We supply hand tools to refrigeration and plumbing installers, who bend soft copper tube on site, often with one end already brazed in place. We want a two-handed lever tube bender that covers their small tube sizes.

1. It bends soft copper tube of 6, 8 and 10 mm (EN 12735-1) and 1/4, 5/16 and 3/8 in (ASTM B280), with walls up to 0.8 mm. One tool does all six, with no loose or exchangeable parts.
2. It makes any bend up to 180 degrees, and can go 3 degrees further to allow for springback. The user reads the angle on the tool, with marks at 45, 90, 135 and 180 degrees at least.
3. The centre-line bend radius is 30 mm or less in every size, without kinks.
4. The tube is laid in from the side, anywhere along its length, not threaded in from an end.
5. Bending 10 x 0.8 mm tube takes no more than 150 N at the grip.
6. A pull of 150 N on the grip leaves no permanent set, either during a bend or hard against the end of the travel.
7. Users wear gloves. Where the two grips pass each other, at least 35 mm stays clear between them.
8. Closed for stowing, the tool is no more than 300 mm long. It weighs no more than 0.55 kg.
9. It lives in damp vans and tool bags, and must not need adjusting or dismantling.
10. We expect to sell 30,000 a year.

---

**What the tube asks for**

The heaviest tube sets the loads. Soft copper of 10 x 0.8 mm has a plastic section modulus of (10³ − 8.4³)/6 = 68 mm³. At 150 to 210 MPa, as the copper hardens, it bends at 10 to 14 Nm. I allow 18 Nm with friction in the former.

A shoe that slides along the tube adds its own drag. Pressing with about 670 N at a friction of 0.2, on a 29 mm radius, it costs another 4 Nm. The hand must therefore supply 22 Nm, and at 150 N that needs at least 147 mm of radius. I put the middle of the moving grip about 184 mm from the former's axis, which brings the pull down to about 120 N. I rate the tool at 125 N.

**Three tubes, one hook**

Exchangeable formers are ruled out, so three grooves run side by side round one half-round former. The obvious choice is one centre-line radius for all three. At any radius up to the 30 mm limit, though, the outsides of the 6 and 10 mm tubes would then lie 2 mm apart. A straight hook that fits the large tube would let the small one's tail swing about 3 degrees before it held.

I put the outsides on one radius instead, 29 mm. The centre lines fall at 24, 25 and 26 mm for 10, 8 and 6 mm tube, and one rigid hook serves them all. The tightest bend stretches the outer skin by 5/24, or 21%, which soft copper can take. Grooves 10.3, 8.3 and 6.7 mm across accept the inch sizes too.

**Getting the tube in from the side**

A bending lever hung straight on the former's axis cannot lift its shoe off the tube. I hang the lever on a second pin, joined to the first by a link with 50 mm centres. The lever then turns back 194 degrees from closed, and its rounded heel clears the former.

A second link on the far side would support both pins at each end, but it would lie across the way in. So there is one link, the far side stays open, and both pins are cantilevers. The former's leg beside the hook is cut short. With the tube tilted about 35 degrees, the gap there is more than 13 mm.

The cantilever decides the order of the grooves. Link tension is roughly the shoe's 670 N less the hand's 125 N, or 550 N. With the 10 mm groove 9 mm behind the former's link face, the shoe's push acts about 12 mm from the link's middle and the hand's pull 25 mm, which leaves about 5 Nm. On the far side of the former it would be more than three times that. The 8 mm tube is now the worst: the shoe pushes with about 410 N at 23 mm and the hand pulls 75 N at 25 mm, which leaves 7.5 Nm.

An 8 mm tenon taking that alone sees 150 MPa. The 5 mm link sees 180 MPa across its hole, against a yield of 355 MPa. A 3 mm link would see 500 MPa and yield.

**Room for two hands**

During a long bend the moving lever crosses the fixed one. With a straight fixed arm the grips would pass only 18 mm apart. I crank the fixed arm 22 mm toward the link side, and the gap becomes 40 mm. The price is a twist: 125 N on grip axes 57 mm apart is about 7 Nm for the hands to hold.

The moving arm also rises 14.5 degrees from the shoe. A level arm would leave 12 mm between the grip and the tube still to be bent. The rise leaves about 36 mm.

**The end of the stroke**

A lug on the shoe meets the link's edge as the shoe closes, so that lever and link turn as one crank. It lets the shoe close 2.5 degrees past square, to take up the play at hook and shoe. At 185.8 degrees the lug's outer end lands on the fixed arm.

This is the hardest load in the tool. The hand's 125 N acts 165 mm from the outer pin and the lug only 16 mm from it, which makes 1.3 kN. The fixed arm's reaction adds a little over 0.7 kN, so the link pushes on the lug with about 2 kN. The lug is 10.3 x 8 mm at its foot, with a 2.5 mm root radius. The hub behind the link is 19 mm across, round a 12 mm bore.

The hub sets the lug's place. With the lug 13 mm from the outer pin, a pull of 150 N would put about 176 MPa on the skin of the hub's mouth, against a yield of 160 MPa, and the mouth would bed in under the pin. The force on the hub falls as the lug moves out, so at 16 mm the skin sees 176 x 13/16, or about 143 MPa.

**Making it**

Both levers are die castings in A380 aluminium. At 30,000 a year a die is justified, and it gives the grooves, hook, scale and knurled grips in one shot. Zinc would cast as well, but the roughly 0.35 kg of aluminium would become nearly 0.9 kg, well over the limit.

The dies open along the pins, with slides for the grooves and a core up each grip. That asks for draft on the walls, a hollow behind the former, cored arms and a knurl that fades at the parting line. Only the bores are machined. The levers are powder coated, with the running faces left bare.

The link is S355 strip, pierced, shaved, countersunk and blanked in a progressive die. The two pins are alike, cold headed from C10C wire. Link and pins are tumbled and zinc plated. Nothing is bought in finished.

**Assembly**

One greased pin goes through the former from its hollow side, and the other through the moving lever from its marked side. The levers are laid together with the pin heads supported, the link drops over both tenons onto their shoulders, and an orbital riveter sets the tails. The shoulders leave each casting 0.5 mm of end float, so setting cannot clamp the joints.

**Check against the brief**

1. Six tubes, one tool: met. The smaller tube in each groove has up to 0.8 mm of side play.
2. Angle: met, with 185.8 degrees of travel and a mark every 15 degrees.
3. Radius: met, at about 26 mm in the widest case. Freedom from kinks is to be tested in all six sizes.
4. Side loading: met. A full U, however, must be drawn off along its legs, so a fitting already brazed on the shorter leg can block it. That stays open: the buyer has to say whether full Us are bent with a fitting on the shorter leg. If they are, the hook and former must be redesigned to let the tube out sideways.
5. Hand force: about 120 N by calculation, to be tested.
6. No set at 150 N: met by calculation against the end stop, where the mouth of the moving lever's hub sees about 143 MPa on its skin, against a yield of 160 MPa. During a bend it isn't shown, as the margin is too thin for an estimate: I get 150 MPa at the neck of a tightly clamped fixed grip and 158 MPa in compression at the pedestal's toe. Both places need more section, with the stress worked out again before release, and are to be tested.
7. Grip clearance: met, at about 38 mm with all the play at both pins taken up.
8. Length: met, at 263.5 mm. Mass: estimated at 0.46 kg, to be weighed.
9. Damp and upkeep: nothing needs adjusting. Wear of the coat in the grooves, and rust at the set pin ends, are to be tested.
10. Volume: every process suits 30,000 a year. Tooling is not costed.

Two other weak spots remain. The end float lets the empty shoe sit up to 0.5 mm out of line with the former, until the tube centres it. And half-hard copper or steel tube of 10 x 0.8 mm exceeds 18 Nm and can bend the fixed lever for good. The lever needs a cast "soft copper only" mark, which isn't in the model yet.

design.py (build123d, millimetres) builds the pieces and their assembly, and ends with product, the parts list, where each made piece names the folder of its shop programs. Its other words: bodies: what moves as one, the first standing still; joins: how the copies of a body hold; joints: a tree, each at 0 in the pose drawn; after: joints that move first; holds_by: the pair that keeps a setting, or hand, or load; stops: copies that meet at the end of a range; order: each copy with the way it comes from, and how far; show: about six seconds of the product at work; stands: false if it is held, hung or bolted down; set: formed after fitting; yearly: how many are made in a year; spec: the ratings, loads, sizes and flows of such a product.

FILE: design.py
"""Lever tube bender with three grooves, for 6, 8 and 10 mm tube.

Each piece is drawn with z along the pins, toward the link. In both levers z = 0 is the plane of the former's link face.
"""
from functools import cache
from math import cos, pi, radians, sin, tan

from build123d import *


# Tube faces: tube 10, 8, 6 mm to EN 12735-1 and 3/8, 5/16, 1/4 in to ASTM B280
GROOVES = [(10, 10, 10.3, -9), (8, 8, 8.3, -20), (6, 6.35, 6.7, -29)]  # metric tube, largest tube, groove across, z
TUBE_OUTSIDE_R = 29  # the same for the three metric tubes, so that one straight hook serves them
GROOVE_FLARE, LIP_R = 8, 0.6
OVERBEND = 7  # degrees that the grooves run on past 180, for springback

# Castings
DRAFT, CORE_DRAFT = 1.5, 2
EDGE_R, POCKET_R, ROOT_R, CORE_CORNER_R = 1.5, 1, 0.5, 2
BORE_D, BORE_MOUTH_D, HUB_D, HUB_L = 12, 13, 17, 30
TICK_W, TICK_DEPTH, TICK_DRAFT = 0.9, 0.4, 25
SPAN = 50  # of a cut that runs right across a lever's head

# Arms and grips
ARM_H, ARM_END_H, PANEL_W, PANEL_END_W = 13, 14, 8.2, 9.2
ARM_T, PANEL_DEPTH, PANEL_DRAFT, PANEL_RAMP = 11.5, 2.3, 10, 30  # thickness, and the sunk panels
PANEL_END = 70.5  # from the end of the grip
GRIP_D, GRIP_L, COLLAR_D, NECK_D, NECK_L, CAP_L, CAP_R = 17, 64, 16.8, 9, 6, 1.5, 1.2
KNURL_STEP, KNURL_ROWS, KNURL_AROUND = 2, 31, 24  # each row of diamonds sits in the gaps of the last
KNURL_DEPTH, KNURL_END_DEPTH = 0.5, 0.2
GRIP_CORE_D, GRIP_CORE_L, GRIP_CORE_TIP_R = 11, 66, 3

# Fixed lever, from the former's axis
FORMER_R, FORMER_BACK_R, PEDESTAL_X, LEG_Y = 25, 26, 11, -8.5
FOOT_R, COVE_R = 2, 4
FORMER_W, PEDESTAL_T = 35, 3.5  # the pedestal lies in front of the grooves, so that the tube's tail swings past it
HOOK_LEG_Y, HOOK_LEG_R = -4.5, 3  # a short leg lets the tube pass in sideways, between rim and hook
HOLLOW_R, HOLLOW_DRAFT, FLOOR_T, FLOOR_R = 15.5, 6, 6.5, 4
GUSSET_X = -17  # from here the hollow's floor runs on at 45 degrees into the buttress
BUTTRESS_W, BUTTRESS_T, BUTTRESS_DRAFT, BUTTRESS_R, KNEE_X, KNEE_R = 16, 13, 3, 3, 17, 6
BUTTRESS_CORE_Y, BUTTRESS_CORE_L, BUTTRESS_CORE_H = -16, 8, 10
SCALE_R, SCALE_STEP, TICK_L, LONG_TICK_L = 25, 15, 3, 5
ARM_Y, NOSE_X, NOSE_R, FIXED_END_X = -29.5, -39, 6, 224.5
NOSE_FRONT, ARM_BACK, ROOT_X = 18, 2, 21  # the arm before and behind the parting, and where it leaves the nose
NOSE_CORES, NOSE_CORE_H, NOSE_WALL = [(-21, 16, -7.5), (3.5, 19, -13)], 5, 5.5  # x, length and mouth of each
HOOK_PLAY, HOOK_TIP_T, HOOK_DRAFT, HOOK_ROOT_R, BACK_R = 0.7, 5.5, 1, 4, 2
FIXED_PANEL_X, CRANK_X, CRANK_END_X = 22, 34, 63
CRANK_RISE, CRANK_RADII, CRANK_RUN_OUT = 22, (34, 18), 8  # the side step lets tube, lever and hand pass
WRIST_X, WRIST_BACK = 153, 9  # the arm stays thick behind, up to the grip's neck
CHANNEL_X, CHANNEL_END_X, CHANNEL_W, CHANNEL_DEPTH, CHANNEL_DRAFT = 21, 151, 6, 8.5, 5  # cores the arm from behind

# Moving lever, from its pin
SHOE_FACE_Y, SHOE_TOP_Y, SHOE_TOP_R, BEAD_L = -23.4, -5.5, 1.5, 39.5
SHOE_FRONT, SHOE_BACK, SHOE_PLAY, HEEL_R = -3, -34, 0.5, 10
SHOE_LEAD = 2.5  # the shoe closes past square, to take up the play at hook and shoe
BOSS_R, CREST_SLOPE, CREST_R = 10.5, 14, 50
HAUNCH_L, HAUNCH_DROP, HAUNCH_R = 10, 4, 40
TOE_X, TOE_TIP_X, TOE_LAND, TOE_R, TOE_CORNER_R = 36, 45, 1.5, 24, 1.5
LEAD_IN_X, LEAD_IN_R, LEAD_IN_ARC = 32, 15, 30  # the grooves lift off the tube at the toe
LEAD_OUT_R, LEAD_OUT_ARC = 8, 70  # and roll off it round the heel
ARM_X, ARM_ANGLE, MOVING_L, MOVING_PANEL_X = 42.5, 14.5, 158.5, 5
ARM_Z = -22.5  # leaves 40 mm for the fingers where the grips cross
LUG_L, LUG_H, LUG_Y = 10.27, 8, -16  # far enough from the pin to spare the hub, and long enough to land at LUG_STOP
LUG_TOP_Z, LUG_LAND = 7.5, 4
LUG_ROOT_R = 2.5
LINK_HUB_D = 19  # behind the link, where the pin bears against the lug's force
SHOE_CORES_X, SHOE_CORE_Y, SHOE_CORE_L, SHOE_CORE_H, SHOE_WALL = (7, 26), -12.5, 14, 6, 4
SHELF_Y, SHELF_Z = -16.9, -29.5  # the shoe steps down behind the arm, under the pin's head
BACK_CORE_AT, BACK_CORE_L, BACK_CORE_H = (25.5, -1), 27, 5.5
SHOE_MARKS_X, SHOE_MARK_Y = (1, 15, 26), -22.4  # zero, right-hand and left-hand marks
LINK_STOP, LUG_STOP = 19, 5.8  # degrees past the scale's ends: link on the nose, lug on the fixed arm

# Link and pins
PIN_CENTRES, LINK_W, LINK_END, LINK_END_R, LINK_CORNER_R = 50, 18, 10, 11, 3
LINK_T, PIN_PLAY, LINK_GAP, HEAD_GAP = 5, 0.1, 0.25, 0.25
TENON_D, TENON_ROOT_R, LINK_MOUTH_D = 8, 0.5, 9
HEAD_D, HEAD_H, HEAD_R, UNDER_HEAD_R = 16.5, 3, 0.8, 0.6
RING_D, RING_H, RING_R, DOME_D, DOME_H = 11.5, 1.2, 0.5, 8.5, 1.7

LINK_LEAN, SHOE_LEAN = 5.5, 1.5

ARM_TOP = ARM_Y + ARM_END_H / 2
AXIS_HEIGHT = GRIP_D / 2 - ARM_Y
SHANK_L = HUB_L + LINK_GAP + HEAD_GAP
STRAIGHT_X = CRANK_END_X + CRANK_RUN_OUT
FIXED_GRIP_Z = CRANK_RISE + NOSE_FRONT - ARM_T / 2
FIXED_GRIP = Pos(FIXED_END_X, ARM_Y, FIXED_GRIP_Z)
MOVING_ARM = Pos(ARM_X, 0, ARM_Z) * Rot(0, 0, ARM_ANGLE)
MOVING_GRIP = MOVING_ARM * Pos(MOVING_L, 0, 0)


def slope(degrees):
    return tan(radians(degrees))


def polar(r, degrees):
    return Vector(r, 0).rotate(Axis.Z, degrees)


def corner(sketch, point):
    return sketch.vertices().sort_by_distance(point)[0]


def knurl():
    """Diamond knurl along x: rows of low pyramids with flat flanks."""
    rows, around = KNURL_ROWS, 2 * KNURL_AROUND

    def node(i, j):
        angle = 2 * pi * j / around
        fade = min(1, 2 * abs(sin(angle)))  # shallower toward the parting line, to leave the die
        r = GRIP_D / 2 - (KNURL_END_DEPTH if i in (0, rows) else (i + j) % 2 * KNURL_DEPTH * fade)
        return (-CAP_L - i * KNURL_STEP, r * cos(angle), r * sin(angle))

    flanks = [[node(i, j), node(i + a, j), node(i, j + b)]
              for i in range(rows + 1) for j in range(i % 2, around, 2)
              for a in (-1, 1) for b in (-1, 1) if 0 <= i + a <= rows]
    ends = [[node(i, j) for j in range(around)] for i in (0, rows)]
    return Solid(Shell([Face(Wire.make_polygon(points)) for points in flanks + ends]))


@cache
def grip():
    """Neck, knurl and rounded end, along -x from the lever's end."""
    with BuildPart() as part:
        with BuildSketch() as profile:
            Polygon((0, 0), (0, COLLAR_D / 2), (-CAP_L, COLLAR_D / 2), (-CAP_L, 0), align=None)
            fillet(corner(profile, (0, COLLAR_D / 2)), CAP_R)
            knurl_x = -CAP_L - KNURL_ROWS * KNURL_STEP
            Polygon((knurl_x, 0), (knurl_x, COLLAR_D / 2), (-GRIP_L, COLLAR_D / 2),
                    (-GRIP_L - NECK_L, NECK_D / 2), (-GRIP_L - NECK_L, 0), align=None)
        revolve(axis=Axis.X)
        add(knurl())
    return part.part


def grip_core():
    """The hollow that keeps the grip's wall even"""
    with BuildPart() as core:
        with BuildSketch(Plane.YZ):
            Circle(GRIP_CORE_D / 2)
        extrude(amount=-GRIP_CORE_L, taper=DRAFT)
        fillet(core.faces().sort_by(Axis.X)[0].edges(), GRIP_CORE_TIP_R)
    return core.part


def cored_pocket(length, height, depth, radius=CORE_CORNER_R):
    """A pocket with its floor at z = 0, opening toward -z."""
    with BuildPart() as core:
        for z in (-depth, 0):
            grow = -z * slope(CORE_DRAFT)
            with BuildSketch(Plane.XY.offset(z)):
                RectangleRounded(length + 2 * grow, height + 2 * grow, radius + grow)
        loft(ruled=True)
        fillet(core.faces().sort_by(Axis.Z)[-1].edges(), POCKET_R)
    return core.part


def tick(length):
    """A scale mark that sinks in from z = 0 and runs inward from x = 0."""
    with BuildPart() as mark:
        with BuildSketch():
            Rectangle(length, TICK_W, align=(Align.MAX, Align.CENTER))
        extrude(amount=TICK_DEPTH, taper=TICK_DRAFT)
    return mark.part


def hub(height, root_r=ROOT_R):
    """A drafted boss that stands on z = 0, with a fillet round its root."""
    foot = HUB_D / 2 + height * slope(DRAFT)
    with BuildPart() as boss:
        with BuildSketch(Plane.XZ) as profile:
            Polygon((0, -1), (foot + root_r, -1), (foot + root_r, 0), (foot, 0), (HUB_D / 2, height), (0, height), align=None)
            fillet(corner(profile, (foot, 0)), root_r)
        revolve()
    return boss.part


def bore():
    """Reamed bore, with a chamfer under the pin's head."""
    with BuildPart() as hole:
        with BuildSketch(Plane.XZ):
            Polygon((0, -HUB_L), (BORE_MOUTH_D / 2, -HUB_L), (BORE_D / 2, (BORE_MOUTH_D - BORE_D) / 2 - HUB_L),
                    (BORE_D / 2, 0), (0, 0), align=None)
        revolve()
    return hole.part


def arm_section(front, back):
    """The fixed arm, drafted both ways from the parting line."""
    side = [(ARM_END_H / 2 - abs(z) * slope(DRAFT), z) for z in (-back, 0, front)]
    with BuildSketch() as section:
        Polygon(side + [(-y, z) for y, z in reversed(side)], align=None)
        fillet([v for v in section.vertices() if abs(v.Y) > EDGE_R], EDGE_R)
    return section.sketch


def panel_section(width, depth=PANEL_DEPTH, draft=PANEL_DRAFT):
    """A panel that sinks in from a face at 0."""
    narrow, wide = (width / 2 + z * slope(draft) for z in (-depth, 1))
    with BuildSketch() as section:
        Polygon((-narrow, -depth), (narrow, -depth), (wide, 1), (-wide, 1), align=None)
        fillet(section.vertices().group_by(Axis.Y)[0], POCKET_R)
    return section.sketch


def panel_nose(section):
    """The round end of a panel, about x = 0."""
    with BuildPart() as nose:
        with BuildSketch(Plane.YZ):
            add(section)
            split(bisect_by=Plane.YZ)
        revolve(revolution_arc=180)
    return nose.part


def panel_run(length):
    """The straight, widening part of a panel, from x = 0 to the ramp at its end."""
    with BuildPart() as run:
        for x, width in ((0, PANEL_W), (length + PANEL_END - GRIP_L, PANEL_END_W)):
            with BuildSketch(Plane.YZ.offset(x)):
                add(panel_section(width))
        loft(ruled=True)
        split(bisect_by=Plane((length, 0, 0), z_dir=(-1, 0, slope(PANEL_RAMP))))
    return run.part


def former_blank():
    """Half round on two short legs, a little over size: the rim is cut with the grooves."""
    r = FORMER_BACK_R + 0.5
    with BuildPart() as blank:
        for z in (0, -FORMER_W):
            hook_leg, leg = (y - z * slope(CORE_DRAFT) for y in (HOOK_LEG_Y, LEG_Y))
            with BuildSketch(Plane.XY.offset(z)) as outline:
                with BuildLine():
                    ThreePointArc((r, 0), (0, r), (-r, 0))
                    Polyline((-r, 0), (-r, hook_leg), (GUSSET_X, hook_leg), (0, hook_leg + GUSSET_X), (0, leg), (r, leg), (r, 0))
                make_face()
                fillet([corner(outline, (x, hook_leg)) for x in (-r, GUSSET_X)], HOOK_LEG_R)
        loft(ruled=True)
    return blank.part


def former_hollow():
    """The U-shaped pocket behind the former"""
    depth = FORMER_W - FLOOR_T
    r = HOLLOW_R + depth * slope(HOLLOW_DRAFT)
    with BuildPart() as hollow:
        with BuildSketch(Plane.XY.offset(-FORMER_W)):
            SlotCenterPoint((0, ARM_Y / 2), (0, 0), 2 * r)
        extrude(amount=depth, taper=HOLLOW_DRAFT)
        fillet(hollow.faces().sort_by(Axis.Z)[-1].edges(), FLOOR_R)
    return hollow.part


def former_grooves():
    """Rim and round-bottomed grooves, from the hook's side round to the overhang."""
    end, grow = polar(FORMER_R, -OVERBEND), (FORMER_BACK_R - FORMER_R) / FORMER_W
    rim = [(z * grow - FORMER_R, z) for z in (1, -FORMER_W - 1)]
    with BuildPart() as grooves:
        with BuildLine() as path:
            Line((-FORMER_R, LEG_Y), (-FORMER_R, 0))
            ThreePointArc((-FORMER_R, 0), (0, FORMER_R), end)
            PolarLine(end, -LEG_Y, -90 - OVERBEND)
        with BuildSketch(Plane.XZ.offset(-LEG_Y)):
            Polygon(rim + [(-SPAN, z) for _, z in reversed(rim)], align=None)
            for tube, _, across, z in GROOVES:
                centre = Vector(tube - TUBE_OUTSIDE_R - across / 2, z)
                with BuildLine():
                    arc = CenterArc(centre, across / 2, GROOVE_FLARE - 90, 180 - 2 * GROOVE_FLARE)
                    Polyline(arc @ 1, arc @ 1 + (arc % 1) * tube / 2, arc @ 0 - (arc % 0) * tube / 2, arc @ 0)
                make_face()
            # the ribs' lips are rounded
            offset(amount=LIP_R)
            offset(amount=-LIP_R)
        sweep(path=path.wire())
    return grooves.part


def pedestal_outline():
    """The pedestal, standing on the nose."""
    with BuildSketch() as outline:
        with Locations((-FORMER_R, 0)):
            Rectangle(FORMER_R + PEDESTAL_X, -ARM_Y, align=(Align.MIN, Align.MAX))
        with Locations((0, ARM_Y)):
            Rectangle(2 * SPAN, ARM_END_H)
        fillet([corner(outline, (x, ARM_TOP)) for x in (-FORMER_R, PEDESTAL_X)], FOOT_R)
    return outline.sketch


def pedestal_and_hook():
    """Behind the parting: the finger that holds the tube's tail, the pedestal, and a buttress from the hub to the arm."""
    hook_x, side = -TUBE_OUTSIDE_R - HOOK_PLAY, BUTTRESS_W / 2
    tip_x = hook_x - (FORMER_W - PEDESTAL_T) * slope(HOOK_DRAFT)
    steps = [  # x, z and corner radius
        (NOSE_X + PEDESTAL_T * slope(DRAFT), -PEDESTAL_T, NOSE_R), (tip_x - HOOK_TIP_T, -FORMER_W, BACK_R),
        (tip_x, -FORMER_W, BACK_R), (hook_x, -PEDESTAL_T, HOOK_ROOT_R),
        (-side - (BUTTRESS_T - PEDESTAL_T) * slope(BUTTRESS_DRAFT), -PEDESTAL_T, BUTTRESS_R),
        (-side, -BUTTRESS_T, BACK_R), (side, -BUTTRESS_T, BACK_R), (KNEE_X, -ARM_BACK, KNEE_R)]
    with BuildPart() as back:
        with BuildSketch():
            add(pedestal_outline())
        extrude(amount=-FORMER_W - 1, taper=DRAFT)
        with BuildSketch(Plane.XZ) as profile:
            Polygon((NOSE_X, 0), *[(x, z) for x, z, _ in steps], (ROOT_X, -ARM_BACK), (ROOT_X, 0), align=None)
            for x, z, r in steps:
                fillet(corner(profile, (x, z)), r)
        extrude(amount=SPAN, mode=Mode.INTERSECT)
        # the edges are rounded from the hook, above and below, and from the knee
        starts = [(hook_x, y, -FORMER_W / 2) for y in (ARM_TOP, ARM_TOP - ARM_END_H)] + [(ROOT_X - 1, ARM_TOP, -PEDESTAL_T)]
        fillet([back.edges().sort_by_distance(point)[0] for point in starts], EDGE_R)
    return back.part


def nose():
    """In front of the parting: the cove at the pedestal's foot, and the arm's round end."""
    with BuildPart() as front:
        with BuildSketch(Plane.YZ.offset(ROOT_X)) as cove:
            Polygon((ARM_Y, -1), (LEG_Y, -1), (LEG_Y, 0), (ARM_TOP, 0),
                    (ARM_TOP - NOSE_FRONT * slope(DRAFT), NOSE_FRONT), (ARM_Y, NOSE_FRONT), align=None)
            fillet(corner(cove, (ARM_TOP, 0)), COVE_R)
        extrude(amount=-ROOT_X - FORMER_R - COVE_R)
        with BuildSketch():
            add(pedestal_outline())
        extrude(amount=COVE_R + 1, taper=DRAFT, mode=Mode.INTERSECT)
        with BuildSketch(), Locations((NOSE_X, ARM_Y)):
            Rectangle(CRANK_X - NOSE_X, ARM_END_H, align=(Align.MIN, Align.CENTER))
        extrude(amount=NOSE_FRONT, taper=DRAFT)
        fillet(front.faces().sort_by(Axis.Z)[-1].edges().sort_by(Axis.X)[0], NOSE_R)
        fillet(front.faces().sort_by(Axis.Z)[-1].edges().filter_by(Axis.X), EDGE_R)
        split(bisect_by=Plane.YZ.offset(ROOT_X), keep=Keep.BOTTOM)
    return front.part


def crank_path(start_x):
    """The parting line of the fixed arm, through its side step."""
    with BuildLine(Plane.XZ) as path:
        FilletPolyline((start_x, 0), (CRANK_X, 0), (CRANK_END_X, CRANK_RISE), (STRAIGHT_X, CRANK_RISE), radius=CRANK_RADII)
    return path.wire()


def cranked_arm():
    """The fixed lever's arm: beyond the side step its front is flat, and its back tapers toward the grip."""
    root = arm_section(NOSE_FRONT, ARM_BACK)
    with BuildPart() as arm:
        with BuildSketch(Plane.YZ.offset(STRAIGHT_X)), Locations((0, CRANK_RISE)):
            add(root)
        for x, back in ((WRIST_X, WRIST_BACK), (FIXED_END_X - GRIP_L, ARM_T / 2)):
            with BuildSketch(Plane.YZ.offset(x)), Locations((0, FIXED_GRIP_Z)):
                add(arm_section(ARM_T / 2, back))
        loft(ruled=True)
        with BuildSketch(Plane.YZ.offset(ROOT_X)):
            add(root)
        sweep(path=crank_path(ROOT_X))
    return arm.part


def fixed_panels():
    """The sunk panel in front of the fixed arm, and the channel behind it."""
    panel, channel = panel_section(PANEL_W), panel_section(CHANNEL_W, CHANNEL_DEPTH, CHANNEL_DRAFT)
    with BuildPart() as panels:
        for section, x, z, side in ((panel, FIXED_PANEL_X, NOSE_FRONT, 0), (channel, CHANNEL_X, -ARM_BACK, 180)):
            with BuildSketch(Plane.YZ.offset(x)), Locations((0, z)):
                add(section, rotation=side)
            sweep(path=crank_path(x))
            with Locations((x, 0, z)):
                add(panel_nose(section), rotation=(side, 0, 0))
        with Locations((STRAIGHT_X, 0, CRANK_RISE + NOSE_FRONT)):
            add(panel_run(FIXED_END_X - PANEL_END - STRAIGHT_X))
        with BuildSketch(Plane.YZ.offset(STRAIGHT_X)), Locations((0, CRANK_RISE - ARM_BACK)):
            add(channel, rotation=180)
        extrude(amount=CHANNEL_END_X - STRAIGHT_X)
        with Locations((CHANNEL_END_X, 0, CRANK_RISE - ARM_BACK)):
            add(panel_nose(channel), rotation=(180, 0, 180))
    return panels.part


def make_fixed_lever():
    with BuildPart() as lever:
        # former on its pedestal
        add(former_blank())
        add([former_hollow(), former_grooves()], mode=Mode.SUBTRACT)
        add(pedestal_and_hook())
        # hub of the centre pin
        with Locations(Pos(0, 0, -FLOOR_T) * Rot(180, 0, 0)):
            add(hub(HUB_L - FLOOR_T, EDGE_R))
        add(bore(), mode=Mode.SUBTRACT)
        # scale from 0 to 180 degrees
        for angle in range(0, 181, SCALE_STEP):
            with Locations(Rot(0, 0, angle) * Pos(SCALE_R, 0, -FORMER_W)):
                add(tick(TICK_L if angle % 45 else LONG_TICK_L), mode=Mode.SUBTRACT)
        # nose and arm
        add(nose())
        with Locations((0, ARM_Y, 0)):
            add(cranked_arm())
            add(fixed_panels(), mode=Mode.SUBTRACT)
        # buttress and nose are cored from behind
        with Locations((0, BUTTRESS_CORE_Y, -PEDESTAL_T)):
            add(cored_pocket(BUTTRESS_CORE_L, BUTTRESS_CORE_H, BUTTRESS_T), mode=Mode.SUBTRACT)
        for x, length, mouth in NOSE_CORES:
            with Locations((x, ARM_Y, NOSE_FRONT - NOSE_WALL)):
                add(cored_pocket(length, NOSE_CORE_H, NOSE_FRONT - NOSE_WALL - mouth, EDGE_R), mode=Mode.SUBTRACT)
        with Locations(FIXED_GRIP):
            add(grip())
            add(grip_core(), mode=Mode.SUBTRACT)
    return lever.part


def heel_point(y):
    """A point on the lever's back, which touches the boss and is square to the arm"""
    return Vector(-BOSS_R / cos(radians(ARM_ANGLE)) - y * slope(ARM_ANGLE), y)


def shoe_block():
    """The shoe, about the arm's middle plane. Its heel is rounded to clear the former as the lever opens."""
    tip = (TOE_TIP_X, SHOE_TOP_Y - TOE_LAND)
    front, back, step, lean = SHOE_FRONT - ARM_Z, SHOE_BACK - ARM_Z, SHELF_Z - ARM_Z, slope(DRAFT)
    with BuildPart() as shoe:
        with BuildSketch() as outline:
            with BuildLine():
                Polyline(tip, (TOE_TIP_X, 0), heel_point(0), heel_point(SHOE_FACE_Y), (TOE_X, SHOE_FACE_Y))
                RadiusArc((TOE_X, SHOE_FACE_Y), tip, TOE_R)
            make_face()
            fillet(corner(outline, heel_point(SHOE_FACE_Y)), HEEL_R)
            fillet(corner(outline, (TOE_X, SHOE_FACE_Y)), TOE_CORNER_R)
        extrude(amount=front, taper=DRAFT)
        mirror(about=Plane.XY)
        with BuildSketch(Plane.YZ) as section:
            Polygon((SHOE_TOP_Y, 0), (SHOE_TOP_Y - front * lean, front), (-SPAN, front), (-SPAN, back),
                    (SHELF_Y + (back - step) * lean, back), (SHELF_Y, step), (SHOE_TOP_Y + step * lean, step), align=None)
            fillet(corner(section, (SHOE_TOP_Y, front)), SHOE_TOP_R)
        extrude(amount=SPAN, both=True, mode=Mode.INTERSECT)
    return shoe.part


def shoe_grooves():
    """Shallow grooves that face the former's; they roll off round the heel and lift at the toe."""
    floor = PIN_CENTRES - TUBE_OUTSIDE_R - SHOE_PLAY
    with BuildPart() as grooves:
        with BuildLine() as path:
            heel = CenterArc((0, LEAD_OUT_R - floor), LEAD_OUT_R, -90 - LEAD_OUT_ARC, LEAD_OUT_ARC)
            Line((0, -floor), (LEAD_IN_X, -floor))
            JernArc((LEAD_IN_X, -floor), (1, 0), LEAD_IN_R, LEAD_IN_ARC)
        with BuildSketch(Plane(heel @ 0, x_dir=polar(1, -90 - LEAD_OUT_ARC), z_dir=heel % 0)):
            for tube, largest, across, z in GROOVES:
                with Locations((across / 2 + tube - largest, -z)):
                    Circle(across / 2)
        sweep(path=path.wire())
    return grooves.part

def moving_arm():
    """Boss, dipping crest and straight arm, about their middle plane."""
    def edge(along, across):
        return Vector(ARM_X, 0) + Vector(along, across).rotate(Axis.Z, ARM_ANGLE)

    end = MOVING_L - GRIP_L + 0.3  # just inside the grip's collar
    crest, haunch = polar(BOSS_R, 90 - CREST_SLOPE), edge(HAUNCH_L, -ARM_H / 2)
    top = Axis(edge(0, ARM_H / 2), edge(end, ARM_END_H / 2) - edge(0, ARM_H / 2))
    dip = top.intersect(Axis(crest, polar(1, -CREST_SLOPE)))
    with BuildPart() as arm:
        with BuildSketch() as outline:
            with BuildLine():
                boss = CenterArc((0, 0), BOSS_R, 90 - CREST_SLOPE, 90 + CREST_SLOPE + ARM_ANGLE)
                Polyline(boss @ 1, heel_point(-BOSS_R), edge(-HAUNCH_L, -ARM_H / 2 - HAUNCH_DROP), haunch,
                         edge(end, -ARM_END_H / 2), edge(end, ARM_END_H / 2), dip, crest)
            make_face()
            fillet(corner(outline, dip), CREST_R)
            fillet(corner(outline, haunch), HAUNCH_R)
        extrude(amount=ARM_T / 2, taper=DRAFT)
        fillet(arm.faces().sort_by(Axis.Z)[-1].edges().sort_by(Axis.X)[:-1], EDGE_R)
        mirror(about=Plane.XY)
    return arm.part


def lug():
    """Stands on z = 0, its side on x = 0. A land on its outer end leans, to come down flat on the fixed arm"""
    with BuildPart() as block:
        with BuildSketch():
            Rectangle(LUG_L, LUG_H, align=(Align.MIN, Align.CENTER))
        extrude(amount=LUG_TOP_Z - SHOE_FRONT, taper=DRAFT)
        split(bisect_by=Plane((LUG_L, LUG_H / 2 - LUG_LAND), z_dir=(-1, -slope(LUG_STOP), -slope(DRAFT))))
        fillet(block.edges().group_by(Axis.Z)[1], EDGE_R)
        fillet(block.faces().sort_by(Axis.Z)[-1].edges(), POCKET_R)
    return block.part


def make_moving_lever():
    with BuildPart() as lever:
        with Locations((0, 0, ARM_Z)):
            add(moving_arm())
        # hub, out to the link and to the pin's head
        with BuildSketch():
            Circle(LINK_HUB_D / 2)
        extrude(amount=ARM_Z, taper=-DRAFT)
        fillet(lever.edges(Select.NEW), ROOT_R)
        with Locations(Pos(0, 0, ARM_Z - ARM_T / 2) * Rot(180, 0, 0)):
            add(hub(HUB_L + ARM_Z - ARM_T / 2))
        with Locations((0, 0, ARM_Z)):
            add(shoe_block())
        # bead where the arm stands on the shoe
        with BuildSketch(Plane.YZ), Locations((SHOE_TOP_Y - ARM_T / 2 * slope(DRAFT), ARM_Z + ARM_T / 2)):
            RegularPolygon(POCKET_R, 4)
        extrude(amount=BEAD_L)
        add([shoe_grooves(), bore()], mode=Mode.SUBTRACT)
        # lug that meets the link's edge when the shoe is closed, and the fixed arm at the end of the stroke
        with Locations(Rot(0, 0, SHOE_LEAD) * Pos(LINK_W / 2, LUG_Y, SHOE_FRONT)):
            add(lug())
        fillet(lever.faces().filter_by(Plane.XY).sort_by_distance((TOE_X, LUG_Y, SHOE_FRONT))[0].inner_wires()[0].edges(), LUG_ROOT_R)
        # cores and marks on the far side
        with Locations([(x, SHOE_CORE_Y, SHOE_FRONT - SHOE_WALL) for x in SHOE_CORES_X]):
            add(cored_pocket(SHOE_CORE_L, SHOE_CORE_H, SHOE_FRONT - SHOE_WALL + HUB_L), mode=Mode.SUBTRACT)
        with Locations((*BACK_CORE_AT, ARM_Z + ARM_T / 2 - SHOE_WALL)):
            add(cored_pocket(BACK_CORE_L, BACK_CORE_H, ARM_T - SHOE_WALL), mode=Mode.SUBTRACT)
        with Locations([Pos(x, SHOE_MARK_Y, SHOE_BACK) * Rot(0, 0, -90) for x in SHOE_MARKS_X]):
            add(tick(TICK_L), mode=Mode.SUBTRACT)
        # a sunk panel on each side
        with Locations([MOVING_ARM * Rot(side, 0, 0) * Pos(MOVING_PANEL_X, 0, ARM_T / 2) for side in (0, 180)]):
            add([panel_nose(panel_section(PANEL_W)), panel_run(MOVING_L - PANEL_END - MOVING_PANEL_X)], mode=Mode.SUBTRACT)
        with Locations(MOVING_GRIP):
            add(grip())
            add(grip_core(), mode=Mode.SUBTRACT)
    return lever.part


def link_corners():
    """The link's outline as x, y and corner radius: each end is a right-angled point, well rounded."""
    point = LINK_END + LINK_END_R * (2 ** 0.5 - 1)
    end = [(LINK_W / 2, point - LINK_W / 2, LINK_CORNER_R), (0, point, LINK_END_R), (-LINK_W / 2, point - LINK_W / 2, LINK_CORNER_R)]
    return [(x, PIN_CENTRES + y, r) for x, y, r in end] + [(-x, -y, r) for x, y, r in end]


def make_link():
    with BuildPart() as link:
        with BuildSketch() as outline:
            Polygon([(x, y) for x, y, _ in link_corners()], align=None)
            for x, y, r in link_corners():
                fillet(corner(outline, (x, y)), r)
            with Locations((0, 0), (0, PIN_CENTRES)):
                Circle(TENON_D / 2, mode=Mode.SUBTRACT)
        extrude(amount=LINK_T)
        # the holes are countersunk to clear the tenons' root radius
        chamfer([wire.edge() for wire in link.faces().sort_by(Axis.Z)[0].inner_wires()], (LINK_MOUTH_D - TENON_D) / 2)
    return link.part


def pin_body(tenon_d=TENON_D, tenon_l=LINK_T):
    """Head, shank, shoulder at z = 0, and tenon"""
    shank_r, top = (BORE_D - PIN_PLAY) / 2, -SHANK_L - HEAD_H
    with BuildPart() as body:
        with BuildSketch(Plane.XZ) as profile:
            Polygon((0, top), (HEAD_D / 2, top), (HEAD_D / 2, -SHANK_L), (shank_r, -SHANK_L), (shank_r, 0),
                    (tenon_d / 2, 0), (tenon_d / 2, tenon_l), (0, tenon_l), align=None)
            fillet(corner(profile, (HEAD_D / 2, top)), HEAD_R)
            fillet([corner(profile, (r, -SHANK_L)) for r in (shank_r, HEAD_D / 2)], UNDER_HEAD_R)
            fillet(corner(profile, (tenon_d / 2, 0)), TENON_ROOT_R)
        revolve()
    return body.part


def make_pin():
    """Shoulder rivet as set: the tenon fills the link's hole, and its end is spread to a dome within a ring."""
    ring_z = LINK_T + RING_H
    with BuildPart() as pin:
        add(pin_body())
        with BuildSketch(Plane.XZ) as profile:
            with BuildLine():
                Polyline((0, ring_z + DOME_H), (0, LINK_T), (RING_D / 2, LINK_T), (RING_D / 2, ring_z), (DOME_D / 2, ring_z))
                TangentArc((0, ring_z + DOME_H), (DOME_D / 2, ring_z), tangent=(1, 0))
            make_face()
            fillet(corner(profile, (RING_D / 2, ring_z)), RING_R)
        revolve()
    return pin.part


CENTRE = Pos(0, 0, AXIS_HEIGHT) * Rot(90, 0, 0)
LINK = CENTRE * Rot(0, 0, -LINK_LEAN)
SHOE = LINK * Pos(0, PIN_CENTRES, 0) * Rot(0, 0, LINK_LEAN - SHOE_LEAN)

if __name__ == "__main__":
    pin = make_pin()
    assembly = Compound(children=[
        CENTRE * make_fixed_lever(),  # Fixed lever-1
        SHOE * make_moving_lever(),  # Moving lever-1
        LINK * Pos(0, 0, LINK_GAP) * make_link(),  # Link-1
        *[LINK * Pos(0, y, LINK_GAP) * pin for y in (0, PIN_CENTRES)],  # Pin
    ])

CLOSED = LINK_LEAN - SHOE_LEAN + SHOE_LEAD  # the shoe's lug is on the link
BEND_0, BEND_180 = -90 - LINK_LEAN, 90 - LINK_LEAN
OPEN_STOP = -187.5  # with the link at the scale's zero, where the tube is loaded, the arm's back lies on the hook
HAND_FORCE, BENDING_TORQUE = 125, 18

product = {
    "name": "Lever tube bender, 6, 8 and 10 mm",
    "yearly": 30000,
    "pieces": {
        "Fixed lever": {"folder": "fixed_lever", "material": "aluminium A380", "finish": "#a01c1c paint"},
        "Moving lever": {"folder": "moving_lever", "material": "aluminium A380", "finish": "#a01c1c paint"},
        "Link": {"folder": "link", "material": "structural steel S355", "finish": "zinc steel"},
        "Pin": {"folder": "pin", "material": "cold-heading steel C10C", "finish": "zinc steel", "set": True},
    },
    "bodies": {"frame": ["Fixed lever-1"], "link": ["Link-1", "Pin-1", "Pin-2"], "lever": ["Moving lever-1"]},
    "joins": [["Pin-1", "Link-1", "stake"], ["Pin-2", "Link-1", "stake"]],  # orbital riveted, once the link is on
    "joints": [
        {"name": "bend", "type": "hinge", "on": "frame", "moves": "link", "at": CENTRE.position, "axis": [0, 1, 0],
         "range": [BEND_0 - LINK_STOP, BEND_180 + LUG_STOP], "after": {"shoe": CLOSED}, "holds_by": "hand"},
        {"name": "shoe", "type": "hinge", "on": "link", "moves": "lever", "at": SHOE.position, "axis": [0, 1, 0],
         "range": [OPEN_STOP, CLOSED], "after": {"bend": BEND_0}, "holds_by": "hand"},
    ],
    "stops": [
        {"joint": "shoe", "at": CLOSED, "between": ["Moving lever-1", "Link-1"]},
        {"joint": "shoe", "at": OPEN_STOP, "between": ["Moving lever-1", "Fixed lever-1"]},
        {"joint": "bend", "at": BEND_0 - LINK_STOP, "between": ["Link-1", "Fixed lever-1"]},
        {"joint": "bend", "at": BEND_180 + LUG_STOP, "between": ["Moving lever-1", "Fixed lever-1"]},
    ],
    "order": [
        {"put": ["Fixed lever-1"]},
        {"put": ["Pin-1"], "from": [0, 1, 0], "travel": 50},
        {"group": "lever", "steps": [{"put": ["Moving lever-1"]}, {"put": ["Pin-2"], "from": [0, 1, 0], "travel": 50}]},
        {"put": ["@lever"], "from": [0, 0, 1], "travel": 30},
        {"put": ["Link-1"], "from": [0, -1, 0], "travel": 30},
    ],
    "show": [
        {"move": {"bend": BEND_0, "shoe": -90}, "seconds": 1.5},
        {"move": {"shoe": CLOSED}, "seconds": 1},
        {"move": {"bend": BEND_180}, "seconds": 2.5},
        {"move": {"bend": 0, "shoe": 0}, "seconds": 1},
    ],
    "stands": False,  # held in both hands
    "spec": {
        "size": [FIXED_END_X - NOSE_X, None, None],
        "loads": [
            {"on": "Moving lever-1", "newtons": HAND_FORCE, "way": [0, 0, -1],
             "at": (SHOE * MOVING_GRIP * Pos(-GRIP_L / 2, 0, 0)).position},
            {"joint": "bend", "newton_metres": BENDING_TORQUE},
        ],
    },
}
